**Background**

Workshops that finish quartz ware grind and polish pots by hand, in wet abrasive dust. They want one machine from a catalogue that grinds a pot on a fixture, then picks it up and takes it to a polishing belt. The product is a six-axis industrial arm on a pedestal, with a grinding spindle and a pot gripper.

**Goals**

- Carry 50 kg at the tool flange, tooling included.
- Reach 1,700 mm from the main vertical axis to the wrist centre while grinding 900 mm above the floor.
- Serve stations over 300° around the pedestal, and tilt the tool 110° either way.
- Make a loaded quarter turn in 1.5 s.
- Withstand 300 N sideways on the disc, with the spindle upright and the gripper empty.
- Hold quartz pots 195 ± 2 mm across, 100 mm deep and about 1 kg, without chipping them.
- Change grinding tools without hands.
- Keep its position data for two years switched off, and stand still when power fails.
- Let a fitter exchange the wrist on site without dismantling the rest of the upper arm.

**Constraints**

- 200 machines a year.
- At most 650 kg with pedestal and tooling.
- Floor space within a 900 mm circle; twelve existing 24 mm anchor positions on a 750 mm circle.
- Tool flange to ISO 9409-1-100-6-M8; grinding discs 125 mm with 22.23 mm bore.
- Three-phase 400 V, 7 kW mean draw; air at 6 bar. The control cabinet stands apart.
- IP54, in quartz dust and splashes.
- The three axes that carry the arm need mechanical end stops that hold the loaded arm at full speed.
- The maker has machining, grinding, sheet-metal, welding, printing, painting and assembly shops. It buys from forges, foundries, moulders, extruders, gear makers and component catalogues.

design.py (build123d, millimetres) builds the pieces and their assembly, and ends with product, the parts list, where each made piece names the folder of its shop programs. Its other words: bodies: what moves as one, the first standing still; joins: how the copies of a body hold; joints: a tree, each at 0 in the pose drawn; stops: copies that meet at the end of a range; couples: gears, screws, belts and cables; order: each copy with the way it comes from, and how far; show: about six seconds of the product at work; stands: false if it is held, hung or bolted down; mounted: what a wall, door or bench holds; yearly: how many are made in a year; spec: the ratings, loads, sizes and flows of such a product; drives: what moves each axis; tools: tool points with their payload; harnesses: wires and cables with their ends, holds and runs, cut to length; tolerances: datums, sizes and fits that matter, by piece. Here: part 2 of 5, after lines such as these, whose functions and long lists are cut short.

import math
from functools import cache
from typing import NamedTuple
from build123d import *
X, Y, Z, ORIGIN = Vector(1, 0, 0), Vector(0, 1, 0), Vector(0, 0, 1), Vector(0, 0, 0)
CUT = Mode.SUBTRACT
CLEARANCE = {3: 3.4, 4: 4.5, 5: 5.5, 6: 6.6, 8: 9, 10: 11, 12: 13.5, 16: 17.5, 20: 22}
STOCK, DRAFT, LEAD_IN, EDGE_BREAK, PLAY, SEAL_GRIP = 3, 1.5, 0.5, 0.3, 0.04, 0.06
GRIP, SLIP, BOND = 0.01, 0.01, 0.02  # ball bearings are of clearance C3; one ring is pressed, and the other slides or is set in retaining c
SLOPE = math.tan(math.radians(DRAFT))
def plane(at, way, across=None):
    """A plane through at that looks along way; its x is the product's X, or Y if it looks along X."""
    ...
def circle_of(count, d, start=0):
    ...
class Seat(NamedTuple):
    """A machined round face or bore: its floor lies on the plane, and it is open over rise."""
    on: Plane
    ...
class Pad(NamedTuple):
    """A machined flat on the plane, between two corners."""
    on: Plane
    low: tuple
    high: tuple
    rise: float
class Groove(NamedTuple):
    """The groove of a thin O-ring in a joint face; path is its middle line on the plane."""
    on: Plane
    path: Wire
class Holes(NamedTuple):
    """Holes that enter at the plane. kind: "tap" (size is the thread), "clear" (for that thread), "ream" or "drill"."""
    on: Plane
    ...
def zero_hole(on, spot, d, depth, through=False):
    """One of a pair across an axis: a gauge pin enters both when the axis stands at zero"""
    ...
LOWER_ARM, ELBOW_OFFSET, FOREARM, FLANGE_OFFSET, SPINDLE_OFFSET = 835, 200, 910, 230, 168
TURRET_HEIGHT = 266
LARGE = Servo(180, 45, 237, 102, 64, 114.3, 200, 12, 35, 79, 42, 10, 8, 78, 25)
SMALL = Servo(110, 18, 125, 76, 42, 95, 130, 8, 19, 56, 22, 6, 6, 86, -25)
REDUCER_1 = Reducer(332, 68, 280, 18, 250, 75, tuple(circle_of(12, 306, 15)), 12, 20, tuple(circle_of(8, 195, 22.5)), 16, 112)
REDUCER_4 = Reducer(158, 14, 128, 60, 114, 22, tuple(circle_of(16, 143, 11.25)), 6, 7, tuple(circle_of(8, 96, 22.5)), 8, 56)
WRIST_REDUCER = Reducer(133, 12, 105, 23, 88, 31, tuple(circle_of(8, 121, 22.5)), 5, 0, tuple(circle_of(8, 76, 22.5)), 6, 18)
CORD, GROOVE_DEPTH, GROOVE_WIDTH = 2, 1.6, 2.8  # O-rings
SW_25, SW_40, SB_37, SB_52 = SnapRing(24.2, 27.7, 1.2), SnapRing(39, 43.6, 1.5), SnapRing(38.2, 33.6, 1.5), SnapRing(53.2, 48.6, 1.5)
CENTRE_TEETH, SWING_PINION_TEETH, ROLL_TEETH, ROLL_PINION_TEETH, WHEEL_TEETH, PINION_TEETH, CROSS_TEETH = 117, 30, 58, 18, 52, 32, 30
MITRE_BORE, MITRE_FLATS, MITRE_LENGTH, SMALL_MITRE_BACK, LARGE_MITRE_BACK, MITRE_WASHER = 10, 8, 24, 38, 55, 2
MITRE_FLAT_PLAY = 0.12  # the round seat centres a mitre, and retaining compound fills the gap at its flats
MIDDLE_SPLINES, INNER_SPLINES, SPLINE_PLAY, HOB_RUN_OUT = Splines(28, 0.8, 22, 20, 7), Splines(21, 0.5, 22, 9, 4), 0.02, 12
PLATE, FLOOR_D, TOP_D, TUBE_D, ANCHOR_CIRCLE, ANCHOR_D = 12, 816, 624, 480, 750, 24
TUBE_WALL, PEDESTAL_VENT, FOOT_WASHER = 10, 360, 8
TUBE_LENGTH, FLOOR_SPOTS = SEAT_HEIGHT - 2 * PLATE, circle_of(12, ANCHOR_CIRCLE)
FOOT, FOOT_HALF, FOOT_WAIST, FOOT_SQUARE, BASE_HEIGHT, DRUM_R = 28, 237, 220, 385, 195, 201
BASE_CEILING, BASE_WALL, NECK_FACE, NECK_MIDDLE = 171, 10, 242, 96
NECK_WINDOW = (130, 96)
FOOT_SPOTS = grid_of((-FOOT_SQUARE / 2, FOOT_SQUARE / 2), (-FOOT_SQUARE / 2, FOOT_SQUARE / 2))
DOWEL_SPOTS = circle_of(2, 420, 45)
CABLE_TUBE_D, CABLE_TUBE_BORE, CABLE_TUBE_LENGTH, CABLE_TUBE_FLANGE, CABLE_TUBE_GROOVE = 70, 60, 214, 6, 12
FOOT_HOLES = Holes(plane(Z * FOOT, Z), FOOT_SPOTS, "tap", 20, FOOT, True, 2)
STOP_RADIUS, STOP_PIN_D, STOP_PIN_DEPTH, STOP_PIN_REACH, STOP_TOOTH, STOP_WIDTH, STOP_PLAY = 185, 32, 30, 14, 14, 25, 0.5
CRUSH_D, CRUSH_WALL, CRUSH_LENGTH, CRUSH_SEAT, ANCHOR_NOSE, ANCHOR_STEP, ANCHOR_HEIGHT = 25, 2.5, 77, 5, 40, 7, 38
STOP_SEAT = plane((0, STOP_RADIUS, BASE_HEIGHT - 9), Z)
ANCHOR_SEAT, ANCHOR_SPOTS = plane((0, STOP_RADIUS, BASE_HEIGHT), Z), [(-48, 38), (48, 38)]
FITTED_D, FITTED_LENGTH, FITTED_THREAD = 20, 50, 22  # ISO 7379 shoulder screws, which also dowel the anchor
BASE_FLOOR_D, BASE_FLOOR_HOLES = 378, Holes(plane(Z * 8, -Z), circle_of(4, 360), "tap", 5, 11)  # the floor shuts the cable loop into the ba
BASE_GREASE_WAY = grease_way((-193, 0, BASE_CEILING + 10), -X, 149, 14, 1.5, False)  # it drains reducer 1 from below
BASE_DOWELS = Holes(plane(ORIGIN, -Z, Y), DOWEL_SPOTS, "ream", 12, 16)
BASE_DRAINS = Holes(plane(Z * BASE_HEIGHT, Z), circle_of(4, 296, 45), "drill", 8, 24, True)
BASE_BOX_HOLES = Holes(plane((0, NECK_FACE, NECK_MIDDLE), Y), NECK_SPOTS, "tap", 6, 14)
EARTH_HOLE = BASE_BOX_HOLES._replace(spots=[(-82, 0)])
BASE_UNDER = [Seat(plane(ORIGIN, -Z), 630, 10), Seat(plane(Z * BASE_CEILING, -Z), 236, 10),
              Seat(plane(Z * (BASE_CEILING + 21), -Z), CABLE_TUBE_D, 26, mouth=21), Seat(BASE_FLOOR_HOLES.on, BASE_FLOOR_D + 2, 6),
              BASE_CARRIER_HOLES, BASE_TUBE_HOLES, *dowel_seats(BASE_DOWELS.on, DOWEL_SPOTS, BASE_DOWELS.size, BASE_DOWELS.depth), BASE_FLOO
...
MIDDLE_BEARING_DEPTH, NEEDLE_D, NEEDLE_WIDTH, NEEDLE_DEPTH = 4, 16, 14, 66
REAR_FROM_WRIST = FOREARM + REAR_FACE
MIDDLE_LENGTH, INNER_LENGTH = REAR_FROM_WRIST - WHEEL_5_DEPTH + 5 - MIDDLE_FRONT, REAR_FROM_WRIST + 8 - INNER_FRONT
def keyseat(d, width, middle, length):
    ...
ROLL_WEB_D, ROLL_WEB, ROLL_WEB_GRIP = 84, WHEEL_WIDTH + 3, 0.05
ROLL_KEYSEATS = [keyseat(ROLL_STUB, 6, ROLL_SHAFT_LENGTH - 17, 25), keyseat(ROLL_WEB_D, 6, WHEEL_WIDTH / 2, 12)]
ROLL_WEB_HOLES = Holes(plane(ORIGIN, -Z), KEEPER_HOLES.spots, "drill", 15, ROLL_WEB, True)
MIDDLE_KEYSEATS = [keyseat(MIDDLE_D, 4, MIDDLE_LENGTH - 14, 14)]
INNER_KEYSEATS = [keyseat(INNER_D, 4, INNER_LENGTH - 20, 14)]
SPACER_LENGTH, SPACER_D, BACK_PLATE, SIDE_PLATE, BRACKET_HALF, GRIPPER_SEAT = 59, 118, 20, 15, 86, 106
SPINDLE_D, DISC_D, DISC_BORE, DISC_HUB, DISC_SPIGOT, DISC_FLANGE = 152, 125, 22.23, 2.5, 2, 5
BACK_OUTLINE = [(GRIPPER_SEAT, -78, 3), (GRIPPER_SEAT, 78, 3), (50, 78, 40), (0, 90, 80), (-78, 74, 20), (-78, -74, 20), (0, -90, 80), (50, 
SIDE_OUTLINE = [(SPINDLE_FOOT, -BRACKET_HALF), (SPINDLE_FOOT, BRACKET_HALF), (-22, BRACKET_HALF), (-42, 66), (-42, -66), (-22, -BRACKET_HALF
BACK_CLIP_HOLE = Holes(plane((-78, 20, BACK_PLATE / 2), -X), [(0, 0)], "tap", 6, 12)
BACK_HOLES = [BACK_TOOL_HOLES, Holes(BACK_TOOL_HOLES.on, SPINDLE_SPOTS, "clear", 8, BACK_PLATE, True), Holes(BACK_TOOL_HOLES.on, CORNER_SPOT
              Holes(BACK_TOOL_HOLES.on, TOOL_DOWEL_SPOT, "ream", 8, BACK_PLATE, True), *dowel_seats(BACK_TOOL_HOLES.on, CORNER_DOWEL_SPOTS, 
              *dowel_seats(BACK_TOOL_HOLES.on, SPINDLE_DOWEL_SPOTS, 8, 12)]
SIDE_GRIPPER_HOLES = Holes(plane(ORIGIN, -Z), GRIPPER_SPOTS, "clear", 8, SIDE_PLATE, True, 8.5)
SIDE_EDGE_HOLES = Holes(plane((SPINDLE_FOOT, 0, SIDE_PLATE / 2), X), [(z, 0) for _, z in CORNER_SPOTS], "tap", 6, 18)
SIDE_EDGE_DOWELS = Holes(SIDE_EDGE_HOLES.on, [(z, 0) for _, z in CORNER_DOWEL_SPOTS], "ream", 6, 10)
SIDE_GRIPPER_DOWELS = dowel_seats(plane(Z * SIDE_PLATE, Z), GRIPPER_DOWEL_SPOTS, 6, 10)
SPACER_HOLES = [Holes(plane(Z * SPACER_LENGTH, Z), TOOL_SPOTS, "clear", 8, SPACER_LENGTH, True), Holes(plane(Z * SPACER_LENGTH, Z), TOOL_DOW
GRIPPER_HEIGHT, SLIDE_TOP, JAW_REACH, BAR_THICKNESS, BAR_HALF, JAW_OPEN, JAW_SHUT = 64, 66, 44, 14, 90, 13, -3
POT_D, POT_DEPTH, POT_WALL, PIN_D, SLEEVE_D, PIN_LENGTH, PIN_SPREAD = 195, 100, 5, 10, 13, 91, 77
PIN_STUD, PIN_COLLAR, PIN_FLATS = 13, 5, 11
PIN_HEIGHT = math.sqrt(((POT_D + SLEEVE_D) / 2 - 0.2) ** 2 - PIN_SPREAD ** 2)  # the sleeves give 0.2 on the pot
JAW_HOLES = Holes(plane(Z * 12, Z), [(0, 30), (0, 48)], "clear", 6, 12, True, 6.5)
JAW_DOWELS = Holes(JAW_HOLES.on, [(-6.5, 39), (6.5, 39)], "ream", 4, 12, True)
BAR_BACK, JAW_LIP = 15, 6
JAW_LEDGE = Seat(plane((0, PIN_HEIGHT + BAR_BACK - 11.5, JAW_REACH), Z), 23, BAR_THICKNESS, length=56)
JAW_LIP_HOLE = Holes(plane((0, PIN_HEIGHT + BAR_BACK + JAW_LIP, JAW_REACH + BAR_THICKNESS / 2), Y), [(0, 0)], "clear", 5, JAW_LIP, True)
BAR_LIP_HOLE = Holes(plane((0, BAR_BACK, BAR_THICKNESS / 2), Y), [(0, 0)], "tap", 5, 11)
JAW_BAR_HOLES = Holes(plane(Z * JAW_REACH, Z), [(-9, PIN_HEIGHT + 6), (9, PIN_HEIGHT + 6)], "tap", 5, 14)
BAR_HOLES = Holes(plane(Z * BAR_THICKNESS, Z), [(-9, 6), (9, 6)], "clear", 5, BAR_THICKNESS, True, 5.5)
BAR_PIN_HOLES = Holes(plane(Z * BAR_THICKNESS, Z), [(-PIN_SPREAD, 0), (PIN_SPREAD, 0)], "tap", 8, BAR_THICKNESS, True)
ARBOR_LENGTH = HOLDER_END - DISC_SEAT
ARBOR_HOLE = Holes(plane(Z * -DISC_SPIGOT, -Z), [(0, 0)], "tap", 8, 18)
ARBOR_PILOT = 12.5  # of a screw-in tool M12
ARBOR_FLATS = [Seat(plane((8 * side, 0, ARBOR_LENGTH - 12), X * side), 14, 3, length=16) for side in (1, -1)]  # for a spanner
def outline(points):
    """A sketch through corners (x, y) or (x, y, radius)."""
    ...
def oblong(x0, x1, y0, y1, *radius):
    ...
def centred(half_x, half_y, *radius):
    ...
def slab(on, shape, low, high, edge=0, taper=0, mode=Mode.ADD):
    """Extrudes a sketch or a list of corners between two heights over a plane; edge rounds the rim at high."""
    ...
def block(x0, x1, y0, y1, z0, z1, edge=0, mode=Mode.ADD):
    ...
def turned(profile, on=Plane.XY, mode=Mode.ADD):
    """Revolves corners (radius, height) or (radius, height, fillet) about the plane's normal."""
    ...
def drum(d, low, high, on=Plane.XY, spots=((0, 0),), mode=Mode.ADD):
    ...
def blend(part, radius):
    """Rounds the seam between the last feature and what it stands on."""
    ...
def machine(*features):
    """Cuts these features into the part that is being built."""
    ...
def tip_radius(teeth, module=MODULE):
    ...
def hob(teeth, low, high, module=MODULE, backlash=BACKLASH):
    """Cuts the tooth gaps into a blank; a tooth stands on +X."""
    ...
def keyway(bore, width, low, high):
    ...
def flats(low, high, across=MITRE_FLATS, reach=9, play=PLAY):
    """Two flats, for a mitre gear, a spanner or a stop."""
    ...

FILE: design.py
def folded(on, section, thickness, low, high):
    """Sheet, bent along the plane's normal. section: the corners of its face; the metal lies to the left."""
    points = [Vector(*p) for p in section]
    lefts = [Z.cross(b - a).normalized() for a, b in zip(points, points[1:])]
    near, far = [section[0]], [tuple(points[0] + lefts[0] * thickness)[:2]]
    for p, a, b in zip(points[1:], lefts, lefts[1:]):
        inside, outside = 1.25 * thickness, 2.25 * thickness
        near_radius, far_radius = (outside, inside) if a.cross(b).Z > 0 else (inside, outside)
        near.append((p.X, p.Y, near_radius))
        far.append((*tuple(p + (a + b) * (thickness / (1 + a.dot(b))))[:2], far_radius))
    slab(on, [*near, section[-1], tuple(points[-1] + lefts[-1] * thickness)[:2], *far[::-1]], low, high)


def hexagon(across, low, high, mode=Mode.ADD):
    slab(Plane.XY, circle_of(6, across / math.cos(math.radians(30))), low, high, mode=mode)


# ======== Pedestal

def pedestal_ring(d):
    """Both edges of its rim are broken."""
    r = d / 2
    turned([(PEDESTAL_VENT / 2, 0), (r - EDGE_BREAK, 0), (r, EDGE_BREAK), (r, PLATE - EDGE_BREAK), (r - EDGE_BREAK, PLATE), (PEDESTAL_VENT / 2, PLATE)])


def make_floor_flange():
    with BuildPart() as part:
        pedestal_ring(FLOOR_D)
        drum(ANCHOR_D, 0, PLATE, spots=FLOOR_SPOTS, mode=CUT)
    return part.part


def make_pedestal_tube():
    with BuildPart() as part:
        turned(oblong(TUBE_D / 2 - TUBE_WALL, TUBE_D / 2, 0, TUBE_LENGTH))
    return part.part


def make_top_plate():
    """Its top is faced after welding."""
    with BuildPart() as part:
        pedestal_ring(TOP_D)
        drum(CLEARANCE[FOOT_HOLES.size], 0, PLATE, spots=FOOT_SPOTS, mode=CUT)
        drum(BASE_DOWELS.size, 0, PLATE, spots=DOWEL_SPOTS, mode=CUT)
    return part.part


# ======== Castings: the outer body with its machining stock, the cored room, and the finished piece

def casting(body, room, *features):
    with BuildPart() as part:
        add(body)
        add(room, mode=CUT)
        machine(*features)
    return part.part


@cache
def base_body():
    side = [(FOOT_HALF, -195, 8), (FOOT_HALF, -110, 12), (FOOT_WAIST, -80, 12), (FOOT_WAIST, 80, 12), (FOOT_HALF, 110, 12), (FOOT_HALF, 195, 8)]
    foot = [(*tuple(Vector(x, y).rotate(Axis.Z, 90 * k))[:2], r) for k in range(4) for x, y, r in side]
    with BuildPart() as part:
        slab(Plane.XY, foot, -STOCK, FOOT, edge=4, taper=DRAFT)
        for x in (-135, 135):  # datum pads on the front edge
            slab(Plane.XY, oblong(x - 22, x + 22, -FOOT_HALF - 3, -FOOT_WAIST, 2), -STOCK, FOOT - 6, taper=DRAFT)
        turned([(0, 10), (DRUM_R + 13, 10), (DRUM_R + 12, FOOT), (DRUM_R + 1.5, FOOT, 10), (DRUM_R + 0.7, 64), (DRUM_R - 1.5, 78), (195.5, 160), (193.5, 165),
                (192.5, BASE_HEIGHT, 2), (0, BASE_HEIGHT)], plane(ORIGIN, Z, Y))
        for k in range(4):  # ribs toward the bolts
            with BuildPart(mode=Mode.PRIVATE) as rib:
                loft([Plane.XY.offset(z) * outline(oblong(170, reach, -half, half, 8)) for z, reach, half in ((20, 238, 16), (184, 220, 12))])
                fillet(rib.faces().sort_by(Axis.Z)[-1].edges(), 6)
            add(rib.part.rotate(Axis.Z, 45 + 90 * k))
            blend(part, 5)
        slab(Plane.XY, oblong(-104, 104, 140, NECK_FACE + 6, 6), -STOCK, 178, edge=4, taper=DRAFT)  # neck for the box
        blend(part, 5)
        block(-120, 120, NECK_FACE, NECK_FACE + 20, -10, 200, mode=CUT)
        slab(Plane.XY, oblong(-97, 97, 146, 190, 6), BASE_CEILING, BASE_HEIGHT, taper=DRAFT)  # seats of the stop and of its anchor
        slab(Plane.XY, oblong(-98, 98, 176, NECK_FACE - 1, 6), BASE_CEILING, ANCHOR_SEAT.origin.Z + STOCK, taper=DRAFT)
    return part.part


@cache
def base_room():
    with BuildPart() as part:
        turned([(0, -STOCK), (DRUM_R - BASE_WALL, -STOCK), (193 - BASE_WALL, BASE_CEILING + 6, 14), (124, BASE_CEILING + 6, 4), (115, BASE_CEILING - STOCK),
                (32, BASE_CEILING - STOCK), (31, BASE_HEIGHT), (0, BASE_HEIGHT)])
        slab(BASE_BOX_HOLES.on, oblong(-NECK_WINDOW[0] / 2, NECK_WINDOW[0] / 2, -NECK_WINDOW[1] / 2, NECK_WINDOW[1] / 2, 16), -100, 0)
        slab(Plane.YZ, [(-22, BASE_CEILING + 7), (-10, BASE_CEILING - 2), (10, BASE_CEILING - 2), (22, BASE_CEILING + 7)], -DRUM_R, -100, mode=CUT)  # rib round the grease way
        for k in range(len(BASE_FLOOR_HOLES.spots)):  # lugs of the floor
            slab(Plane.XY.rotated((0, 0, 90 * k)), oblong(171, DRUM_R + 10, -11, 11, 8), BASE_FLOOR_HOLES.on.origin.Z - STOCK, 26, edge=4, mode=CUT)
    return part.part


def make_base():
    return casting(base_body(), base_room(), *BASE_UNDER, *STOP_PADS, *BASE_TOP, FOOT_HOLES, BASE_DRAINS, BASE_BOX_HOLES, EARTH_HOLE, *BASE_GREASE_WAY)


@cache
def turret_body():
    y, z = SHOULDER.Y, SHOULDER.Z
    disc = plane(SHOULDER, X, -Z)
    with BuildPart() as part:
        turned([(0, -STOCK), (168, -STOCK), (170, 0), (SKIRT_R, 0), (SKIRT_R - SKIRT * SLOPE, SKIRT, 4), (DECK_R + 3, SKIRT, 8), (DECK_R, DECK, 4), (DOME_R + 0.4, DECK, 4),
                (DOME_R - 1, DOME, 24), (62, DOME), (58, SEAL_TOP), (0, SEAL_TOP)], plane(ORIGIN, Z, Y))
        with BuildPart(mode=Mode.PRIVATE) as breast:  # the skirt rises in front to carry the upright
            slab(Plane.YZ, [(-240, 10), (-140, 10), (-145, 60), (-186, 132), (-240, 132)], -69, 95)
            turned([(0, 0), (SKIRT_R, 0), (SKIRT_R - 140 * SLOPE, 140), (0, 140)], plane(ORIGIN, Z, Y), Mode.INTERSECT)
        add(breast.part)
        front = [(y - 135, z - 76), (-191.5, 95)]
        slab(Plane.YZ, [*front, (-150, 40), (-52, 40), (-52, 170, 40), (y + 131, z - 82)], DISC_LEFT + 0.5, DISC_RIGHT - 0.5)  # upright
        turned([(0, DISC_LEFT - STOCK), (150, DISC_LEFT - STOCK), (151, DISC_LEFT), (DISC_R, DISC_LEFT, 3), (DISC_R, DISC_RIGHT, 4), (123, DISC_RIGHT),
                (122, DISC_RIGHT + STOCK), (0, DISC_RIGHT + STOCK)], disc)
        with BuildPart(mode=Mode.PRIVATE) as apron:  # the disc's rim runs out under the motor, onto a shelf
            slab(Plane.YZ, [(y - 155, z), (y - 155, z - 48, 150), (-191, 96), (-170, 104), (-205, 166), (-140, 172), (-140, 180), (y - 82, 180),
                            (y - 148, z - 46, 130), (y - 148, z)], -6, 94)
            slab(Plane.XZ, [(2, z + 1), (96, 178), (96, z + 1)], 0, 400, mode=CUT)
        add(apron.part)
        for lug_y in (-LUG_Y, LUG_Y):  # lifting lugs
            slab(Plane.XY, oblong(-LUG_REACH - 1, LUG_REACH + 1, lug_y - LUG_WIDTH / 2, lug_y + LUG_WIDTH / 2, 6), 0, DECK, edge=3, taper=DRAFT)
            blend(part, 3)
        foot = COLUMN_HALF + (COLUMN + STOCK) * SLOPE
        slab(MOTOR_1, centred(foot, foot, 31), -COLUMN, STOCK, taper=DRAFT)  # column of motor 1
        top, toe = (SHOULDER + (FRONT_BUFFER.offset(SHOULDER_BUFFER[2]).origin + Z * v).rotate(Axis.X, OVERRUN - SHOULDER_RANGE[0]) for v in (-23, 30))
        slab(Plane.YZ, [(-190, 22), (-203, 22), (toe.Y, 54, 3), (toe.Y, toe.Z, 3), (top.Y, top.Z, 3), (-190, top.Z)],
             top.X - SHOULDER_BUFFER[0] / 2, top.X + SHOULDER_BUFFER[0] / 2)  # forward stop of axis 2, as wide as its buffer
        fillet(part.edges(Select.NEW).group_by(Axis.X)[-1], 6)  # its flank blends into the skirt
        (y0, z0), (y1, z1) = front
        crotch = (y1 + (y0 - y1) * (top.Z - z1) / (z0 - z1), top.Z, 7)  # its top is rounded into the upright
        slab(Plane.YZ, [front[0], crotch, (top.Y + 3, top.Z), front[1], (y, z0)], DISC_LEFT + 0.5, top.X + SHOULDER_BUFFER[0] / 2)
        slab(Plane.YZ, [(-225, z + 120), (-140, z + 120), (-140, z + 193, 3), (-213, z + 193, 4), (-225, z + 184, 4)], -30, -12, edge=2)  # zero mark
        blend(part, 5)
        inner, outer = (tuple(TURRET_BUFFER_HOLE.on.from_local_coords((0, v)))[1:] for v in (-21, 22))
        slab(Plane.YZ, [inner, (*outer, 2), (-14, DECK - 4), (-90, DECK - 4), (-90, 152, 10)], DOG_X - 25, DOG_X + 25)  # post of the rear stop
        blend(part, 3)
        slab(plane(SHOULDER + Vector(0, *SHOULDER_ZERO_SPOT), X, ARM_DOG.z_dir), oblong(-12, 12, -30, 12, 10), DISC_LEFT, DISC_LEFT + 20)  # ear of the zero hole
        blend(part, 3)
    return part.part


@cache
def turret_room():
    with BuildPart() as part:
        turned([(0, -STOCK), (137, -STOCK), (137, 17), (GEAR_ROOM_R, 17), (GEAR_ROOM_R, 90, 14), (64, 90, 5), (60, GEAR_ROOM), (38, GEAR_ROOM), (38, SEAL_TOP + 20), (0, SEAL_TOP + 20)])
        # the pinion's well stops short of the case screw under it, and has a dimple for the pinion's end screw
        turned([(0, -WELL_DEPTH - DIMPLE_DEPTH), (DIMPLE_R - 2, -WELL_DEPTH - DIMPLE_DEPTH), (DIMPLE_R, -WELL_DEPTH), (WELL_R, -WELL_DEPTH), (WELL_R, STOCK), (0, STOCK)], MOTOR_1)
        slab(MOTOR_1, oblong(-40, 78, -40, 78, 20), -85, -31, edge=6)
        slab(MOTOR_1, oblong(-78, 0, -20, 78, 20), -85, -31, edge=6)
        slab(Plane.YZ, [(-197, 42, 8), (-140, 42, 8), (-140, 116, 12), (-68, 116, 8), (-68, 148, 8), (-150, 140, 30), (-180, 143, 14)], DISC_LEFT - 20, -12, edge=5)  # pocket in the upright
        slab(Plane.YZ, [(-192, 44, 8), (-152, 44, 8), (-192, 116, 6)], -20, 78)
        turned([(0, STOCK), (115, STOCK), (115, -43, 3), (80, -43), (80, -61, 3), (36, -61), (36, -77), (0, -77)], CASE_2)
    return part.part


def make_turret():
    return casting(turret_body(), turret_room(), *TURRET_UNDER, *TURRET_TOP, *TURRET_LEFT, *TURRET_RIGHT, LUG_HOLES, SHOULDER_GREASE_WAY[0], *TURRET_PLUGS,
                   *TURRET_CLIP_HOLES, TURRET_BUFFER_HOLE)


def arm_loft(rows, wall=0):
    """The beam of the lower arm; its sides lean away from the parting in the middle."""
    sections = []
    for z, x0, x1, half, r0, r1 in rows:
        x0, x1, half, r0, r1 = x0 + wall, x1 - wall, half - wall, r0 - wall, max(r1 - wall, 8)
        lean = half * SLOPE
        sections.append(Plane.XY.offset(z) * outline([(x1, 0), (x1 - lean, half, r1), (x0 + lean, half, r0), (x0, 0), (x0 + lean, -half, r0), (x1 - lean, -half, r1)]))
    loft(sections)


def narrow_hub(wall=0):
    """The outer part of the lower hub is the narrower."""
    for side in (-1, 1):
        slab(Plane.YZ, [(side * (125 - wall), -20), (side * (108 - wall), 270), (side * 180, 270), (side * 180, -20)], -245, wall - 176, edge=8 + wall, mode=CUT)


@cache
def lower_arm_body():
    low, high = plane(ORIGIN, X, Z), plane(Z * LOWER_ARM, X, -Z)
    with BuildPart() as part:
        arm_loft(ARM_ROWS)
        narrow_hub()
        turned([(0, ARM_FACE + STOCK), (HUB_R, ARM_FACE + STOCK), (HUB_R, -174, 10), (128, -174, 6), (128, ARM_LOW_SIDE, 16), (0, ARM_LOW_SIDE)], low)
        turned([(0, ARM_TOP_FACE + STOCK), (TOP_HUB_R, ARM_TOP_FACE + STOCK), (TOP_HUB_R, -106), (104, -118, 6), (104, -150, 10), (115, -172, 20),
                (115, ARM_HIGH_SIDE, 24), (0, ARM_HIGH_SIDE)], high)
        x, y, z = FRONT_BUFFER.origin
        block(-110, x + SHOULDER_BUFFER[0] / 2 + 1, y, 22, z - SHOULDER_BUFFER[1] / 2 - 1, z + SHOULDER_BUFFER[1] / 2 + 1, edge=3)  # it meets the forward stop of axis 2
        blend(part, 5)
        slab(Plane(ARM_DOG.origin, ARM_DOG.z_dir, X), [(0, -34), (0, 21, 3), (-36, 21, 8), (-62, -46)], -25, 25)  # dog of the rear stop
        x, y, z = ELBOW_BUFFER_HOLES[0].on.origin
        block(-174, x + ELBOW_BUFFER[1] / 2 + 1, y - ELBOW_BUFFER[0] / 2 - 1, -78, 703, z, edge=3)  # front stop of axis 3
        slab(ELBOW_BUFFER_HOLES[1].on, oblong(-48, ELBOW_BUFFER[0] / 2 + 1, -26, 26, 3), 0, -36, edge=2)  # rear stop
        block(-200, -165, -140, -80, 718, 764, edge=12)
        block(-170, -137, -40, 44, 644, 745, edge=4)  # zero mark of axis 3
        blend(part, 5)
        drum(34, -110, -88, Plane.YZ, [(-68, 168)])
        blend(part, 3)
        slab(Plane.YZ, [(-65, 745), (-65, 637, 12), (-39, 637, 12), (-39, 745)], -170, -150, edge=3)  # rib beside it
        for holes in GUARD_HOLES + ARM_CLIP_HOLES:
            drum(24, -12, 0, holes.on, holes.spots)
    return part.part


@cache
def lower_arm_room():
    with BuildPart() as part:
        arm_loft(ARM_ROWS[1:-1], ARM_WALL)
        narrow_hub(ARM_WALL)
        slab(Plane.XY.offset(FRONT_BUFFER.origin.Z), oblong(-130, -90, -130, 130), -ARM_WALL / 2, ARM_WALL / 2, mode=CUT)  # rib behind the forward buffer
        drum(2 * HUB_R + 4, LOW_WEB, 0, plane(ORIGIN, X, -Z), mode=CUT)
        for z, d, web, side, boss in ((0, LOW_RECESS, LOW_WEB, ARM_LOW_SIDE, 128), (LOWER_ARM, HIGH_RECESS, HIGH_WEB, ARM_HIGH_SIDE, 90)):
            turned([(0, web), (boss / 2, web), (boss / 2 + 3, web - 2), (d / 2, web - 2, 4), (d / 2 + 3, side - 1), (0, side - 1)], plane(Z * z, X))
        turned([(0, -121), (50, -121), (54, -117), (97, -117), (97, -100), (141, -100), (141, ARM_FACE + STOCK), (0, ARM_FACE + STOCK)], plane(ORIGIN, X))
        with BuildPart(mode=Mode.PRIVATE) as pockets:  # between four ribs round the hub
            turned([(114, -98), (115, -136, 4), (124, -162, 4), (139, -162, 6), (140, -98)], plane(ORIGIN, X))
            with Locations(Rot(0, 0, 0), Rot(90, 0, 0)):
                Box(400, 40, 400, mode=CUT)
        add(pockets.part)
        turned([(0, -109), (36, -109), (40, -105), (72, -105), (72, ARM_TOP_FACE + STOCK), (0, ARM_TOP_FACE + STOCK)], plane(Z * LOWER_ARM, X))
    return part.part


def make_lower_arm():
    return casting(lower_arm_body(), lower_arm_room(), *ARM_INNER, *ARM_OUTER, *GUARD_HOLES, *ARM_CLIP_HOLES, *ARM_PLUGS, ARM_BUFFER_HOLE,
                   *ELBOW_BUFFER_HOLES, *ARM_ZERO_HOLES)


def trefoil(middle, lobes, blend):
    """The section round the three pinions and their wheels."""
    with BuildSketch(mode=Mode.PRIVATE) as sketch:
        Circle(middle)
        for spot, radius in zip(WRIST_MOTOR_SPOTS, lobes):
            with Locations(spot):
                Circle(radius)
        fillet([v for v in sketch.vertices() if abs(math.hypot(v.X, v.Y) - middle) < 0.01 and abs(v.Y) > 0.01], blend)
    return sketch.sketch


PLATE_GROOVE = Groove(plane(ORIGIN, -Z), trefoil(ROOM_R + 3.3, (39.5, 42, 42), 8).wire())

@cache
def elbow_body():
    ahead, across, z = plane(FOREARM_AXIS, -Y, -Z), plane(ORIGIN, X, Z), ELBOW_OFFSET
    with BuildPart() as part:
        turned([(0, 76), (104, 76), (104, 148), (RING_R, 150, 4), (RING_R, 204, 3), (108, 206), (108, 212, 2), (102, 213), (101, 280, 3), (96, 283),
                (92, -NOSE_FACE + STOCK), (0, -NOSE_FACE + STOCK)], ahead)
        slab(REAR, trefoil(86, (43, 54, 54), 12), -84, STOCK)
        drum(20, -24, STOCK, REAR, PLATE_DOWEL_SPOTS[1:])  # boss of a dowel
        turned([(0, ELBOW_FACE - STOCK), (112, ELBOW_FACE - STOCK), (112, -45, 4), (104, -40), (104, -8, 10), (0, -8)], across)
        with BuildPart(mode=Mode.PRIVATE) as rim:
            turned(oblong(100, TOP_HUB_R, ELBOW_FACE + 1, -52, 3), across)
            block(-80, 0, -70, 140, 0, 140, mode=CUT)
        add(rim.part)
        block(-52, -24, -164, -100, 8, 46, edge=5)
        slab(MOTOR_3, oblong(-68, 68, -68, 68, 12), -30, STOCK)
        # The web between the two drums runs out rearward on top of the lower one, and a bridge ties it to the motor's pad
        slab(Plane.YZ, [(-60, 0), (-96, -34), (-132, 20), (-172, 110), (-76, 150), (-76, 104, 10), (0, 104)], ELBOW_FACE + 2, -12)
        slab(Plane.YZ, [(-86, -24), (-50, -24), (-50, 68), (-76, 68, 24), (-76, 94), (-86, 94)], -14, MOTOR_3_FACE - STOCK)
        slab(Plane.YZ, [(-76, -24, 8), (-150, -24, 8), (-174, 120), (-76, 150)], -14, 86, edge=3)  # buttress ahead of motor 3
        slab(Plane.YZ, [(-86, -15, 6), (-142, -15, 6), (-158, 84, 6), (-86, 84, 6)], -2, 90, mode=CUT)
        slab(Plane.YZ, [(-104, 52, 10), (-126, 52, 10), (-136, 114, 10), (-100, 114, 10)], 0, -46, edge=6, mode=CUT)  # it cores out the web's hot spot and no more
        slab(Plane.YZ, [(-70, -30), (-116, -30), (-88, 40), (-70, 40)], 50, 90, mode=CUT)
        slab(Plane.YZ, [(-76, -20), (-148, -20), (-148, -100, 16), (-100, -92, 30), (-76, -60)], 26, 48, edge=2)  # lifting eye
        drum(24, 20, 50, Plane.YZ, [(-120, -64)], mode=CUT)
        slab(Plane.XY, oblong(-78, 78, -96, -78, 3), z + 60, POST_TOP)  # posts of the platform
        for x in (-60, 60):
            slab(Plane.XY, oblong(x - 18, x + 18, -187, -169, 3), z + 60, POST_TOP)
            blend(part, 5)
        block(-26, 26, -200, -176, z + 100, z + 119, edge=2)  # zero marks of axis 4
        blend(part, 3)
        block(-18, 18, -236, -210, z + 90, z + 113, edge=4)
        block(90, 112, -236, -210, z - 18, z + 18, edge=4)
        block(-20, 20, -278, -230, z + 90, z + 102.5)
        block(90, 102.5, -278, -230, z - 20, z + 20)
        for z0, z1 in ((118, 142), (216, 280)):  # pads of the side bracket
            slab(Plane.YZ, oblong(-132, -72, z0, z1, 5), 60, SIDE_HOLES.on.origin.X)
        slab(Plane.XY, oblong(-108, -62, -164, -84, 6), z, SHELF_HOLES.on.origin.Z)
        drum(26, -50, 0, HOOK_HOLES.on, HOOK_SPOTS)
        drum(16, -10, 0, ELBOW_CLIP_HOLE.on)
        block(80, 112, -142, -126, -23, -17, edge=1)  # tab ahead of motor 3
        front = [ELBOW_STOPS[0].from_local_coords((u, 0)).rotate(Axis.X, ELBOW_RANGE[0] - OVERRUN) for u in (22, -26)]
        rear = [spoke(0, ELBOW_DOG_R + v, ELBOW_DOG_ANGLE).origin for v in (26, -25)]
        dog = [(p.Y, p.Z, 3) for p in front + rear]
        slab(Plane.YZ, dog, ELBOW_FACE + 10, ELBOW_DOG_X - ELBOW_BUFFER[0] / 2, edge=2)  # it meets both stops of axis 3
    return part.part


@cache
def elbow_room():
    with BuildPart() as part:
        slab(REAR, trefoil(ROOM_R, LOBES, 6), STOCK, BEARING_WALL - REAR_FACE, edge=4)
        turned([(0, 130), (21, 130), (21, 14 - BEARING_WALL), (88, 14 - BEARING_WALL, 10), (86, 272, 10), (61, 282), (61, -NOSE_FACE + STOCK), (0, -NOSE_FACE + STOCK)],
               plane(FOREARM_AXIS, -Y, -Z))
        turned([(0, STOCK), (85, STOCK), (85, -37), (72, -37), (72, -56, 6), (34, -56), (34, -90), (0, -90)], CASE_3)
    return part.part


def make_elbow_housing():
    return casting(elbow_body(), elbow_room(), *ELBOW_LEFT, *ELBOW_RIGHT, *ELBOW_FRONT, *ELBOW_REAR, *ELBOW_REAR_HOLES, GREASE_WAYS, POST_HOLES, SIDE_HOLES, SIDE_TOP_HOLES,
                   SHELF_HOLES, HOOK_HOLES, ELBOW_CLIP_HOLE, *ELBOW_PLUGS)


@cache
def forearm_body():
    r, end = FOREARM_D / 2, FOREARM_LENGTH
    with BuildPart() as part:
        turned([(0, -STOCK - 2), (75, -STOCK), (75, 6), (66, 50, 3), (r, 52, 4), (r, end + STOCK), (29, end + STOCK + 1), (29, end + WRIST_SPIGOT + STOCK),
                (0, end + WRIST_SPIGOT + STOCK + 1)])
        with BuildPart(mode=Mode.PRIVATE) as ribs:
            turned([(0, 40), (65, 40), (65, 50), (r + 1, 186), (r - 3, 190), (0, 190)])
            slab(Plane.XY, [(70, -15), (70, 15), (16, 15), (14, 70), (-14, 70), (-16, 15), (-70, 15), (-70, -15), (-16, -15), (-14, -70), (14, -70), (16, -15)],
                 0, 200, mode=Mode.INTERSECT)
        add(ribs.part)
        for z in SADDLES:
            loft([plane((0, y, z), Y) * outline(oblong(-half, half, -long, long, 3)) for y, half, long in ((14, 38, 40), (53, 34, 7))])
            blend(part, 5)
        for holes in FOREARM_CLIP_HOLES:
            turned([(0, 0), (8, 0), (14, -16), (0, -16)], holes.on)
        slab(plane(Z * 24, Y), oblong(-18, 18, -17, 17, 2), 55, 73, taper=3)  # zero marks
        slab(Plane.XY, [(60, -16), (72, -15), (72.5, 0), (72, 15), (60, 16)], 4, 34)
        blend(part, 2)
        slab(Plane.XY, [(-r + 1, 0), (r - 1, 0), (r - 9, -34, 10), (0, -r - 4, 20), (-r + 9, -34, 10)], 44, end + 1)  # keel
        slab(Plane.YZ, [(r + 0.1, end - 58), (r - 2, end + 6), (r + 2, end + 6), (r + 2, end - 58)], -30, 30, mode=CUT)  # the flat of the wrist's neck runs out here
        slab(Plane.XZ, oblong(-71, -20, -STOCK - 1, 15, 3), 0, 69, edge=1, taper=DRAFT)  # ear of the zero hole
        slab(HATCH, centred(*(half + 1 for half in HATCH_COVER_HALF), 7), -17, STOCK - 1, taper=DRAFT)  # frame of the hatch
        # as axis 4 is turned, this flute frees the case screws of its reducer one by one, and the forearm comes off with it
        slab(Plane.XY, [(-9, -80), (-6, -64, 4), (6, -64, 4), (9, -80)], -10, 56, mode=CUT)
    return part.part


@cache
def forearm_room():
    end, wall = FOREARM_LENGTH, FOREARM_END_WALL + SCREW_SEAT_STOCK
    with BuildPart() as part:
        turned([(0, -10), (FOREARM_BORE / 2, -10), (FOREARM_BORE / 2, end - wall), (19, end - wall), (19, end + 25), (0, end + 25)])
    return part.part


FOREARM_ZERO_HOLE = zero_hole(plane(ROLL_ZERO_SPOT, -Z), (0, 0), 6, 14, True)
HATCH_GROOVE = Groove(HATCH, outline(centred(*(size + HATCH_LAND for size in (*HATCH_HALF, 10)))).wire())
FOREARM_HATCH = [Pad(HATCH, (-52, -48), (66, 48), 10), Pad(HATCH.offset(-21), tuple(-half for half in HATCH_HALF), HATCH_HALF, 22), HATCH_GROOVE, HATCH_HOLES]
FOREARM_REAR = [Seat(plane(ORIGIN, -Z), 200, 10), Seat(plane(Z * FOREARM_RECESS, -Z), REDUCER_4.carrier_d, FOREARM_RECESS, mouth=FOREARM_RECESS),
                Seat(plane(Z * (FOREARM_RECESS + SEAL_PLATE), -Z), SEAL_PLATE_D, SEAL_PLATE, mouth=SEAL_PLATE), FOREARM_HOLES, FOREARM_ZERO_HOLE]
SCREW_SEAT_FACE = plane(Z * (FOREARM_LENGTH - FOREARM_END_WALL), -Z)
FOREARM_FRONT = [Seat(plane(Z * (FOREARM_LENGTH + WRIST_SPIGOT), Z), 70, 10), Seat(plane(Z * FOREARM_LENGTH, Z), 120, 20, boss=52 - 2 * PLAY),
                 Seat(SCREW_SEAT_FACE.offset(-40), 46, 40), Seat(SCREW_SEAT_FACE, SCREW_SEAT_D, SCREW_SEAT), FOREARM_WRIST_HOLES, FOREARM_DOWELS]


def make_forearm():
    return casting(forearm_body(), forearm_room(), *FOREARM_REAR, *FOREARM_FRONT, *FOREARM_HATCH, *FOREARM_CLIP_HOLES)


@cache
def wrist_body():
    with BuildPart() as part:
        turned([(0, 0), (FOREARM_D / 2 - 1, 0), (FOREARM_D / 2 - 1, 56), (48.5, 60), (48.5, 82), (51, 85), (51, NECK_LENGTH + STOCK), (0, NECK_LENGTH + STOCK)], plane(ORIGIN, Y, -X))
        for side in (-1, 1):  # flats that the tilt housing swings over
            slab(Plane.YZ, [(20, side * 60), (20, side * 42), (88, side * 42), (110, side * 52), (110, side * 60)], -60, 60, mode=CUT)
        turned([(0, BODY_FACE - STOCK), (BODY_R, BODY_FACE - STOCK), (BODY_R, -58, 4), (77, -52, 4), (76, -40, 3), (71, -38), (71, -30, 4), (BARREL_R, -28, 8),
                (BARREL_R, BARREL_END + 2), (25, BARREL_END + 2), (25, TRUNNION_END + STOCK), (0, TRUNNION_END + STOCK)], plane(ORIGIN, X, -Z))
        turned([(0, -12), (BARREL_R - 1, -11), (BARREL_R + 3, -8, 2), (BARREL_R + 3, 8, 2), (BARREL_R - 1, 11), (0, 12)], plane(ORIGIN, X, Y))  # rib round the barrel
        blend(part, 2)
        slab(Plane.XY, oblong(-22, 24, -18, 18, 6), 40, BARREL_R + 5, edge=2, taper=5)
        slab(Plane.XY, oblong(-18, 22, 22, 52, 3), 38, BARREL_R - 1, edge=1, taper=5)
        slab(Plane.XY, oblong(BODY_FACE - STOCK + 1, BODY_FACE + 14, -10, 10, 3), -70, TILT_ZERO_SPOT[1] - 7, edge=1, taper=DRAFT)  # ear of the zero hole
    return part.part


@cache
def wrist_room():
    with BuildPart() as part:
        turned([(0, BODY_FACE - STOCK), (60, BODY_FACE - STOCK), (60, -60), (42, -60), (42, 36, 3), (0, 36)], plane(ORIGIN, X, -Z))
        turned([(0, 0), (34.5, 0), (34.5, 38, 3), (21, 38), (21, NECK_LENGTH + STOCK), (0, NECK_LENGTH + STOCK)], plane(ORIGIN, Y, Z))
    return part.part


def make_wrist_body():
    return casting(wrist_body(), wrist_room(), *BODY_LEFT, *BODY_RIGHT, *BODY_REAR, *BODY_PLUGS)


def gear_case(radius):
    with BuildSketch(mode=Mode.PRIVATE) as sketch:
        with Locations((-CROSS_DISTANCE / 2, 0)):
            SlotCenterToCenter(CROSS_DISTANCE, 2 * radius)
    return sketch.sketch


@cache
def tilt_body():
    """It is parted in its middle plane, and drafted up and down from there."""
    with BuildPart() as part:
        slab(Plane.YZ, gear_case(CASE_R), CASE_FACE + STOCK, CASE_INSIDE - 0.5, edge=3)
        lean = [(CASE_INSIDE - 0.3 + 60 * SLOPE, 60), (30, 60)]
        slab(Plane.XZ, [(CASE_INSIDE - 0.3, 0), *lean, *((x, -z) for x, z in lean[::-1])], -60, 180, mode=CUT)
        turned([(0, -87), (44, -89, 10), (44, NOSE_BACK + 1, 6), (NOSE_R - 3, NOSE_BACK - 1, 6), (NOSE_R, NOSE_FRONT - STOCK), (0, NOSE_FRONT - STOCK)], plane(ORIGIN, Y, -Z))
        for side in (-1, 1):
            slab(Plane.XY, oblong(19, 60, -150, -91, 6), 0, 36 * side, edge=4, taper=DRAFT)
            slab(Plane.XY, oblong(CHEEK_FACE - STOCK - 1, -27, -165, -102, 6), 0, 50 * side, edge=4, taper=DRAFT)  # pad of the cheek
    return part.part


@cache
def tilt_room():
    with BuildPart() as part:
        turned([(0, -96), (35, -96, 4), (35, -163), (50, -163), (50, NOSE_FRONT - STOCK), (0, NOSE_FRONT - STOCK)], plane(ORIGIN, Y, -Z))
        slab(Plane.YZ, gear_case(32), TRUNNION_END + STOCK, CASE_FACE + STOCK)
        drum(48, CASE_INSIDE - 1, CASE_FACE, Plane.YZ)
    return part.part


def make_tilt_housing():
    return casting(tilt_body(), tilt_room(), *NOSE_AHEAD, *NOSE_RIGHT, *NOSE_LEFT, NOSE_DRAIN)


@cache
def cheek_body():
    face = CHEEK_FACE + STOCK
    with BuildPart() as part:
        turned([(0, face), (CHEEK_R, face), (CHEEK_R - 1, -117), (CHEEK_R - 3, -119), (CHEEK_R - 4, CHEEK_OUTSIDE, 10), (0, CHEEK_OUTSIDE)], plane(ORIGIN, X))
        slab(Plane.YZ, [(-40, -78), (-40, 78), (-106, 51, 30), (-165, 51, 10), (-165, -51, 10), (-106, -51, 30)], face, -116, edge=3, taper=2)
        turned([(0, 0), (10, 0), (14, -20), (0, -20)], CHEEK_CLIP_HOLE.on)
    return part.part


@cache
def cheek_room():
    with BuildPart() as part:
        turned([(0, CHEEK_FACE + STOCK), (79, CHEEK_FACE + STOCK), (78, -102, 3), (51, -102), (50, -110, 3), (0, -110)], plane(ORIGIN, X))
    return part.part


def make_tilt_cheek():
    return casting(cheek_body(), cheek_room(), *CHEEK_INNER, *CHEEK_OUTER, CHEEK_CLIP_HOLE)


@cache
def cover_body():
    with BuildPart() as part:
        loft([Plane.YZ.offset(x) * gear_case(r) for x, r in ((CASE_FACE - STOCK, CASE_R), (CASE_FACE + 12, CASE_R - 0.5), (COVER_TOP, 18))], ruled=True)
    return part.part


@cache
def cover_room():
    with BuildPart() as part:
        loft([Plane.YZ.offset(x) * gear_case(r) for x, r in ((CASE_FACE - STOCK, 34), (CASE_FACE + 10, 33), (COVER_TOP - 6, 15))], ruled=True)
    return part.part


COVER_GROOVE = Groove(COVER_INNER[0].on, gear_case(36.7).wire())


def make_gear_cover():
    return casting(cover_body(), cover_room(), *COVER_INNER, COVER_GROOVE, COVER_HOLES, *COVER_SCALLOPS)


# ======== Gears and shafts. A profile runs from the foot of the bore out, up the outside and back down the bore.

def stepped(outside, inside=None):
    """A turned profile from (diameter, end) steps that start at 0, chamfered at both ends."""
    def run(steps, sign):
        points, z = [], 0
        for d, end in steps:
            points, z = points + [(d / 2, z), (d / 2, end)], end
        (r0, z0), (r1, z1) = points[0], points[-1]
        return [(r0 - sign * LEAD_IN, z0), (r0, z0 + LEAD_IN), *points[1:-1], (r1, z1 - LEAD_IN), (r1 - sign * LEAD_IN, z1)]
    return run(outside, 1) + (run(inside, -1)[::-1] if inside else [(0, outside[-1][1]), (0, 0)])


def splined(s):
    return [(2 * tip_radius(s.teeth, s.module), s.length), (s.neck, s.length + HOB_RUN_OUT)]


def led_in(s, profile):
    """The step behind the neck of the splines becomes a cone."""
    return [(r, z + s.cone * (z == s.length + HOB_RUN_OUT and 2 * r > s.neck)) for r, z in profile]


def wheel_profile(teeth, width, hub, length, bore):
    return stepped([(2 * tip_radius(teeth), width)] + [(hub, length)] * (length > width), [(bore, length)])


class Wheel(NamedTuple):
    teeth: int
    width: float
    hub: float
    length: float
    bore: float
    key: int


SWING_PINION = Wheel(SWING_PINION_TEETH, 24, 50, LARGE.shaft - LARGE.collar + 1, LARGE.shaft_d, LARGE.key)
WRIST_PINION = Wheel(PINION_TEETH, WHEEL_WIDTH, 34, WHEEL_5_DEPTH + WHEEL_WIDTH - WHEEL_6_DEPTH, SMALL.shaft_d, SMALL.key)
ROLL_PINION = Wheel(ROLL_PINION_TEETH, WHEEL_WIDTH, 30, WHEEL_4_DEPTH + WHEEL_WIDTH - WHEEL_6_DEPTH, SMALL.shaft_d, SMALL.key)
MIDDLE_WHEEL = Wheel(WHEEL_TEETH, WHEEL_WIDTH, 36, WHEEL_WIDTH + 3, MIDDLE_D, 4)
INNER_WHEEL = Wheel(WHEEL_TEETH, WHEEL_WIDTH, 24, WHEEL_WIDTH + WHEEL_6_DEPTH - 2, INNER_D, 4)
ROLL_WHEEL = Wheel(ROLL_TEETH, WHEEL_WIDTH, 0, WHEEL_WIDTH, ROLL_WEB_D, 6)
CROSS_WHEEL = Wheel(CROSS_TEETH, CROSS_WIDTH, 0, CROSS_WIDTH, INNER_D, 4)
MITRE_SEAT = (MITRE_BORE - BOND, MITRE_LENGTH - 1)
CROSS_FRONT = SMALL_MITRE_BACK - MITRE_SEAT[1]
CROSS_TEETH_FROM = CROSS_GEAR - CROSS_FRONT
CROSS_HEAD, CROSS_SEAT = 4, INNER_D + 2 * GRIP
CROSS_LENGTH = CROSS_TEETH_FROM + CROSS_WIDTH + CROSS_HEAD
CROSS_KEYSEAT = keyseat(INNER_D, 4, CROSS_TEETH_FROM + CROSS_WIDTH / 2, 8)
CENTRE_GEAR_PROFILE = [(REDUCER_1.input_d / 2, 0), (62, 0), (66, CENTRE_GEAR_RIM), (tip_radius(CENTRE_TEETH), CENTRE_GEAR_RIM),
                       (tip_radius(CENTRE_TEETH), CENTRE_GEAR_RIM + CENTRE_GEAR_WIDTH), (43, CENTRE_GEAR_RIM + CENTRE_GEAR_WIDTH), (43, 44),
                       (CENTRE_JOURNAL / 2, 44), (CENTRE_JOURNAL / 2, 53.5), (39.5, 54), (36, 54), (36, 3), (REDUCER_1.input_d / 2, 3)]
CENTRE_GEAR_HOLES = Holes(plane(Z * (CENTRE_GEAR_RIM + CENTRE_GEAR_WIDTH), Z), circle_of(6, 100), "clear", 6, 27, True, 10)
CABLE_TUBE_PROFILE = stepped([(108, CABLE_TUBE_FLANGE), (CABLE_TUBE_D - PLAY, CABLE_TUBE_GROOVE), (CABLE_TUBE_D - 2 * GROOVE_DEPTH, CABLE_TUBE_GROOVE + GROOVE_WIDTH),
                              (CABLE_TUBE_D - PLAY, CABLE_TUBE_LENGTH)], [(CABLE_TUBE_BORE, CABLE_TUBE_LENGTH)])
CABLE_TUBE_PROFILE[-6:-4] = [((CABLE_TUBE_D - PLAY) / 2, CABLE_TUBE_LENGTH - 7), (CABLE_TUBE_D / 2 - 2, CABLE_TUBE_LENGTH)]  # DIN 3760 lead-in for the seal's lip
ROLL_JOURNAL, ROLL_SHOULDER = ROLL_SHAFT_D + GRIP, ROLL_BEARING_DEPTH - WHEEL_4_DEPTH
ROLL_SHAFT_PROFILE = stepped([(ROLL_WEB_D + ROLL_WEB_GRIP, WHEEL_WIDTH), (ROLL_WEB_D + 5, ROLL_WEB), (43, ROLL_SHOULDER), (ROLL_JOURNAL, ROLL_SHOULDER + 7),
                              (SW_40.groove, ROLL_SHOULDER + 7 + SW_40.width()), (ROLL_JOURNAL, 42), (ROLL_STUB - PLAY, ROLL_SHAFT_LENGTH)],
                             [(37 + SLIP, MIDDLE_BEARING_DEPTH - SB_37.width()), (SB_37.groove, MIDDLE_BEARING_DEPTH), (37 + SLIP, MIDDLE_BEARING_DEPTH + 7),
                              (33, WHEEL_WIDTH), (ROLL_SHAFT_BORE, ROLL_SHAFT_LENGTH)])
MIDDLE_SHOULDER = REAR_FROM_WRIST - WHEEL_4_DEPTH - MIDDLE_BEARING_DEPTH - 7 - MIDDLE_FRONT
MIDDLE_PROFILE = stepped([*splined(MIDDLE_SPLINES), (MIDDLE_JOURNAL, MIDDLE_SHOULDER - SW_25.width()), (SW_25.groove, MIDDLE_SHOULDER),
                          (MIDDLE_JOURNAL, MIDDLE_LENGTH - 5), (23.9, MIDDLE_LENGTH - 3.7), (MIDDLE_JOURNAL, MIDDLE_LENGTH)],  # DIN 471 groove
                         [(NEEDLE_D + 1, NEEDLE_DEPTH - NEEDLE_WIDTH), (NEEDLE_D - GRIP, NEEDLE_DEPTH), (MIDDLE_BORE, MIDDLE_LENGTH - NEEDLE_DEPTH),
                          (NEEDLE_D - GRIP, MIDDLE_LENGTH - NEEDLE_DEPTH + NEEDLE_WIDTH), (NEEDLE_D + 1, MIDDLE_LENGTH)])
INNER_PROFILE = stepped([*splined(INNER_SPLINES), (CROSS_JOURNAL, INNER_LENGTH - 30.1), (11.5, INNER_LENGTH - 29), (INNER_JOURNAL, INNER_LENGTH)])  # DIN 471 groove
MIDDLE_PROFILE, INNER_PROFILE = led_in(MIDDLE_SPLINES, MIDDLE_PROFILE), led_in(INNER_SPLINES, INNER_PROFILE)
SEAL_PLATE_PROFILE = stepped([(SEAL_PLATE_D - PLAY, SEAL_PLATE_LAND), (SEAL_PLATE_D - 2 * GROOVE_DEPTH, SEAL_PLATE_LAND + GROOVE_WIDTH), (SEAL_PLATE_D - PLAY, SEAL_PLATE)], [(35, 8), (28, SEAL_PLATE)])
TRUNNION_LENGTH, IDLER_LIP = TRUNNION_END - BARREL_END, 2
TRUNNION_PROFILE = stepped([(TRUNNION_D + GRIP, TRUNNION_LENGTH)], [(TRUNNION_CORE, TRUNNION_LENGTH)])
CROSS_SHAFT_PROFILE = stepped([(MITRE_SEAT[0], MITRE_SEAT[1] + 0.5), (CROSS_JOURNAL, CROSS_TEETH_FROM), (CROSS_SEAT, CROSS_LENGTH - CROSS_HEAD),
                               (18, CROSS_LENGTH)])  # the mitre's screw clamps inner rings, sleeves and wheel against the head
IDLER_PROFILE = stepped([(2 * tip_radius(CROSS_TEETH), CROSS_WIDTH), (30, CROSS_WIDTH + IDLER_LIP)], [(19 - GRIP, 5), (16.5, 5 + IDLER_LIP), (19 - GRIP, CROSS_WIDTH + IDLER_LIP)])
AXLE_JOURNAL = CROSS_WIDTH + IDLER_LIP - 0.3  # short of the two bearings, so that the end screw clamps them
AXLE_LENGTH = AXLE_JOURNAL + CROSS_GEAR - TRUNNION_END + AXLE_PILOT
AXLE_SEATS = [10 - SLIP, AXLE_PILOT_D + AXLE_GRIP]
AXLE_PROFILE = stepped([(AXLE_SEATS[0], AXLE_JOURNAL), (12.8, AXLE_LENGTH - AXLE_PILOT), (AXLE_SEATS[1], AXLE_LENGTH)])
MITRE_SPACER = MITRE_BEARINGS[1] - MITRE_BEARINGS[0] - 7
MITRE_SPACER_PROFILE = stepped([(23.6, MITRE_SPACER)], [(20.1, MITRE_SPACER)])
CROSS_SPACER, NECK_SPACER = CROSS_BEARINGS[1] - CROSS_BEARINGS[0] - 8, NECK_BEARINGS[1] - NECK_BEARINGS[0] - 7
CROSS_SPACER_PROFILE = stepped([(27.8, CROSS_SPACER)], [(23, CROSS_SPACER)])
CROSS_SLEEVE_PROFILE = stepped([(15.6, CROSS_SPACER)], [(12.1, CROSS_SPACER)])
NECK_SPACER_PROFILE = stepped([(51.8, NECK_SPACER)], [(46.5, NECK_SPACER)])
RING_PROFILE = stepped([(RING_D, RING_LENGTH - 0.5)], [(WRIST_REDUCER.flange_d + 0.2, WRIST_REDUCER.flange - 0.5), (WRIST_REDUCER.spigot_d + 1, RING_LENGTH - 0.5)])
RING_PROFILE = [(r, z + 0.5) for r, z in RING_PROFILE]
FLANGE_PROFILE = [(r, z - FLANGE_LENGTH) for r, z in stepped([(FLANGE_D, FLANGE_LENGTH)], [(WRIST_REDUCER.carrier_d, 8), (40, 16), (TOOL_PILOT, FLANGE_LENGTH)])]
SPACER_PROFILE = [(r, z - 5) for r, z in stepped([(TOOL_PILOT - PLAY, 5), (SPACER_D, SPACER_LENGTH + 5)], [(50, SPACER_LENGTH + 5)])]
PIN_PROFILE = [(r, z - PIN_STUD) for r, z in stepped([(8, PIN_STUD - 2.5), (6.2, PIN_STUD), (SLEEVE_D, PIN_STUD + PIN_COLLAR), (PIN_D, PIN_STUD + PIN_LENGTH)])]
SPIGOT_R, PILOT_R = (DISC_BORE - 0.05) / 2, (ARBOR_PILOT - GRIP) / 2
ARBOR_PROFILE = [(SPIGOT_R - LEAD_IN, -DISC_SPIGOT), (SPIGOT_R, LEAD_IN - DISC_SPIGOT), (SPIGOT_R, 0), (16, 0), (16, 5), (7.5, 5), (7.5, 35), (9, 35),
                 *((r, ARBOR_LENGTH + z) for r, z in ((9, 0), (PILOT_R, 0), (PILOT_R, 3), (5.8, 4), (4.8, 4), (4.8, 7), (6, 7), (6, 21.5), (5.5, 22), (0, 22))), (0, -DISC_SPIGOT)]
DISC_FLANGE_PROFILE = [(21.5, 0), (22, 0.5), (22, DISC_FLANGE - 1), (21, DISC_FLANGE), (8.96, DISC_FLANGE), (4.5, DISC_FLANGE - 4.46), (4.5, 0)]  # ISO 10642 countersink
SHAFT_END_HOLE = Holes(plane(ORIGIN, -Z), [(0, 0)], "tap", 4, 11)


def make_wheel(wheel):
    with BuildPart() as part:
        turned(wheel_profile(*wheel[:5]))
        hob(wheel.teeth, 0, wheel.width)
        keyway(wheel.bore, wheel.key, 0, wheel.length)
    return part.part


def make_swing_pinion():
    return make_wheel(SWING_PINION)


def make_wrist_pinion():
    return make_wheel(WRIST_PINION)


def make_roll_pinion():
    return make_wheel(ROLL_PINION)


def make_middle_wheel():
    return make_wheel(MIDDLE_WHEEL)


def make_inner_wheel():
    return make_wheel(INNER_WHEEL)


def make_roll_wheel():
    return make_wheel(ROLL_WHEEL)


def make_cross_wheel():
    return make_wheel(CROSS_WHEEL)


def make_centre_gear():
    with BuildPart() as part:
        turned(CENTRE_GEAR_PROFILE)
        machine(CENTRE_GEAR_HOLES)
        hob(CENTRE_TEETH, CENTRE_GEAR_RIM, CENTRE_GEAR_RIM + CENTRE_GEAR_WIDTH)
    return part.part

def make_roll_shaft():
    with BuildPart() as part:
        turned(ROLL_SHAFT_PROFILE)
        machine(*ROLL_KEYSEATS, ROLL_WEB_HOLES)
    return part.part


def make_splined(profile, s, keyseats):
    with BuildPart() as part:
        turned(profile)
        machine(*keyseats)
        hob(s.teeth, 0, s.length, s.module, SPLINE_PLAY)
    return part.part


def make_middle_shaft():
    """A thin cap covers the splines while they go through the seal, and is taken off through the forearm's hatch."""
    return make_splined(MIDDLE_PROFILE, MIDDLE_SPLINES, MIDDLE_KEYSEATS)


def make_inner_shaft():
    """Between its needle bearings it would whirl at 3570 rpm; it runs at 2830."""
    return make_splined(INNER_PROFILE, INNER_SPLINES, INNER_KEYSEATS)


def make_cross_shaft():
    with BuildPart() as part:
        turned(CROSS_SHAFT_PROFILE)
        flats(0, MITRE_SEAT[1], play=MITRE_FLAT_PLAY)
        machine(SHAFT_END_HOLE, CROSS_KEYSEAT)
    return part.part


def make_idler():
    with BuildPart() as part:
        turned(IDLER_PROFILE)
        hob(CROSS_TEETH, 0, CROSS_WIDTH)
    return part.part


def make_round(profile, *features):
    with BuildPart() as part:
        turned(profile)
        machine(*features)
    return part.part


def make_cable_tube():
    return make_round(CABLE_TUBE_PROFILE, CABLE_TUBE_HOLES)


def make_idler_axle():
    """Its pilot is pressed into a seat that is bored together with those of its two neighbours."""
    return make_round(AXLE_PROFILE, SHAFT_END_HOLE)


def make_cross_spacer():
    return make_round(CROSS_SPACER_PROFILE)


def make_neck_spacer():
    return make_round(NECK_SPACER_PROFILE)


def make_cross_sleeve():
    return make_round(CROSS_SLEEVE_PROFILE)


def make_mitre_spacer():
    return make_round(MITRE_SPACER_PROFILE)


def make_seal_plate():
    """It keeps the elbow's grease out of the forearm."""
    return make_round(SEAL_PLATE_PROFILE)


def make_trunnion_sleeve():
    """The hard seat of the trunnion's bearing and lip seal."""
    return make_round(TRUNNION_PROFILE)


# ======== Other turned and milled pieces

def make_nose_ring():
    return make_round(RING_PROFILE, RING_HOLES, RING_ZERO_HOLE)


def make_tool_flange():
    return make_round(FLANGE_PROFILE, FLANGE_CARRIER_HOLES, *FLANGE_TOOL_HOLES, FLANGE_ZERO_HOLE)


def make_tool_spacer():
    return make_round(SPACER_PROFILE, *SPACER_HOLES)


def make_gripping_pin():
    with BuildPart() as part:
        turned(PIN_PROFILE)
        flats(0, PIN_COLLAR, PIN_FLATS)
    return part.part


def make_arbor():
    return make_round(ARBOR_PROFILE, ARBOR_HOLE, *ARBOR_FLATS)


def make_disc_flange():
    return make_round(DISC_FLANGE_PROFILE)


def make_plate(corners, thickness, *features):
    with BuildPart() as part:
        slab(Plane.XY, corners, 0, thickness)
        machine(*features)
    return part.part


def make_motor_plate():
    return make_plate(MOTOR_PLATE_OUTLINE, MOTOR_PLATE, *PLATE_OUTER, *PLATE_INNER, PLATE_GROOVE)


def make_back_plate():
    return make_plate(BACK_OUTLINE, BACK_PLATE, *BACK_HOLES, BACK_CLIP_HOLE)


def make_side_plate():
    return make_plate(SIDE_OUTLINE, SIDE_PLATE, SIDE_GRIPPER_HOLES, *SIDE_GRIPPER_DOWELS, SIDE_EDGE_HOLES, SIDE_EDGE_DOWELS)


BAR_OUTLINE = [(-BAR_HALF, -9, 3), (-64, -9, 3), (-54, -2, 8), (54, -2, 8), (64, -9, 3), (BAR_HALF, -9, 3), (BAR_HALF, 8), (BAR_HALF - 7, BAR_BACK), (7 - BAR_HALF, BAR_BACK), (-BAR_HALF, 8)]
JAW_BACK, JAW_TIP = PIN_HEIGHT + BAR_BACK + JAW_LIP, JAW_REACH + BAR_THICKNESS
JAW_OUTLINE = [(20, 0), (JAW_BACK, 0), (JAW_BACK, JAW_TIP), (PIN_HEIGHT - 2, JAW_TIP), (PIN_HEIGHT - 2, 12, 7), (20, 12)]
JAW_WIDTH = 32


def make_jaw_bar():
    return make_plate(BAR_OUTLINE, BAR_THICKNESS, BAR_HOLES, BAR_PIN_HOLES, BAR_LIP_HOLE)


def make_jaw():
    with BuildPart() as part:
        slab(Plane.YZ, JAW_OUTLINE, -JAW_WIDTH / 2, JAW_WIDTH / 2)
        machine(JAW_LEDGE, JAW_HOLES, JAW_DOWELS, JAW_BAR_HOLES, JAW_LIP_HOLE)
    return part.part


STOP_HEIGHT, STOP_RAIL = TURRET_HEIGHT - 2 - STOP_SEAT.origin.Z, BASE_HEIGHT + ANCHOR_STEP - STOP_SEAT.origin.Z - STOP_PLAY
STOP_WINDOW, STOP_POST = ANCHOR_NOSE / 2 - CRUSH_SEAT + CRUSH_LENGTH + STOP_PLAY, 22
STOP_FLANK = [(STOP_WINDOW + STOP_POST, 0, 5), (STOP_WINDOW + STOP_POST, STOP_HEIGHT - STOP_PIN_REACH, 5), (STOP_TOOTH / 2, STOP_HEIGHT - STOP_PIN_REACH, 2), (STOP_TOOTH / 2, STOP_HEIGHT, 1)]
ANCHOR_FLANK = [(ANCHOR_NOSE / 2, -15, 1), (ANCHOR_NOSE / 2, 20, 6.5), (66, 20, 4), (66, 56, 4)]
STOP_OUTLINE, ANCHOR_OUTLINE = (flank + [(-x, *rest) for x, *rest in flank[::-1]] for flank in (STOP_FLANK, ANCHOR_FLANK))
ANCHOR_HOLES = Holes(plane(Z * ANCHOR_HEIGHT, Z), ANCHOR_SPOTS, "ream", FITTED_D, ANCHOR_HEIGHT, True)
ANCHOR_RELIEF = Pad(plane(Z * ANCHOR_STEP, -Z), (-45, -STOP_WIDTH / 2 - 1), (45, 40), ANCHOR_STEP + 1)
CRUSH_SEATS = [Seat(plane((side * (ANCHOR_NOSE / 2 - CRUSH_SEAT), 0, (ANCHOR_STEP + ANCHOR_HEIGHT) / 2), X * side), CRUSH_D + 0.2, CRUSH_SEAT + 1) for side in (1, -1)]
STOP_PIN_LENGTH = STOP_PIN_DEPTH + STOP_PIN_REACH
STOP_PIN_PROFILE = stepped([(STOP_PIN_D + 0.05, STOP_PIN_DEPTH), (STOP_PIN_D - 2, STOP_PIN_LENGTH)])
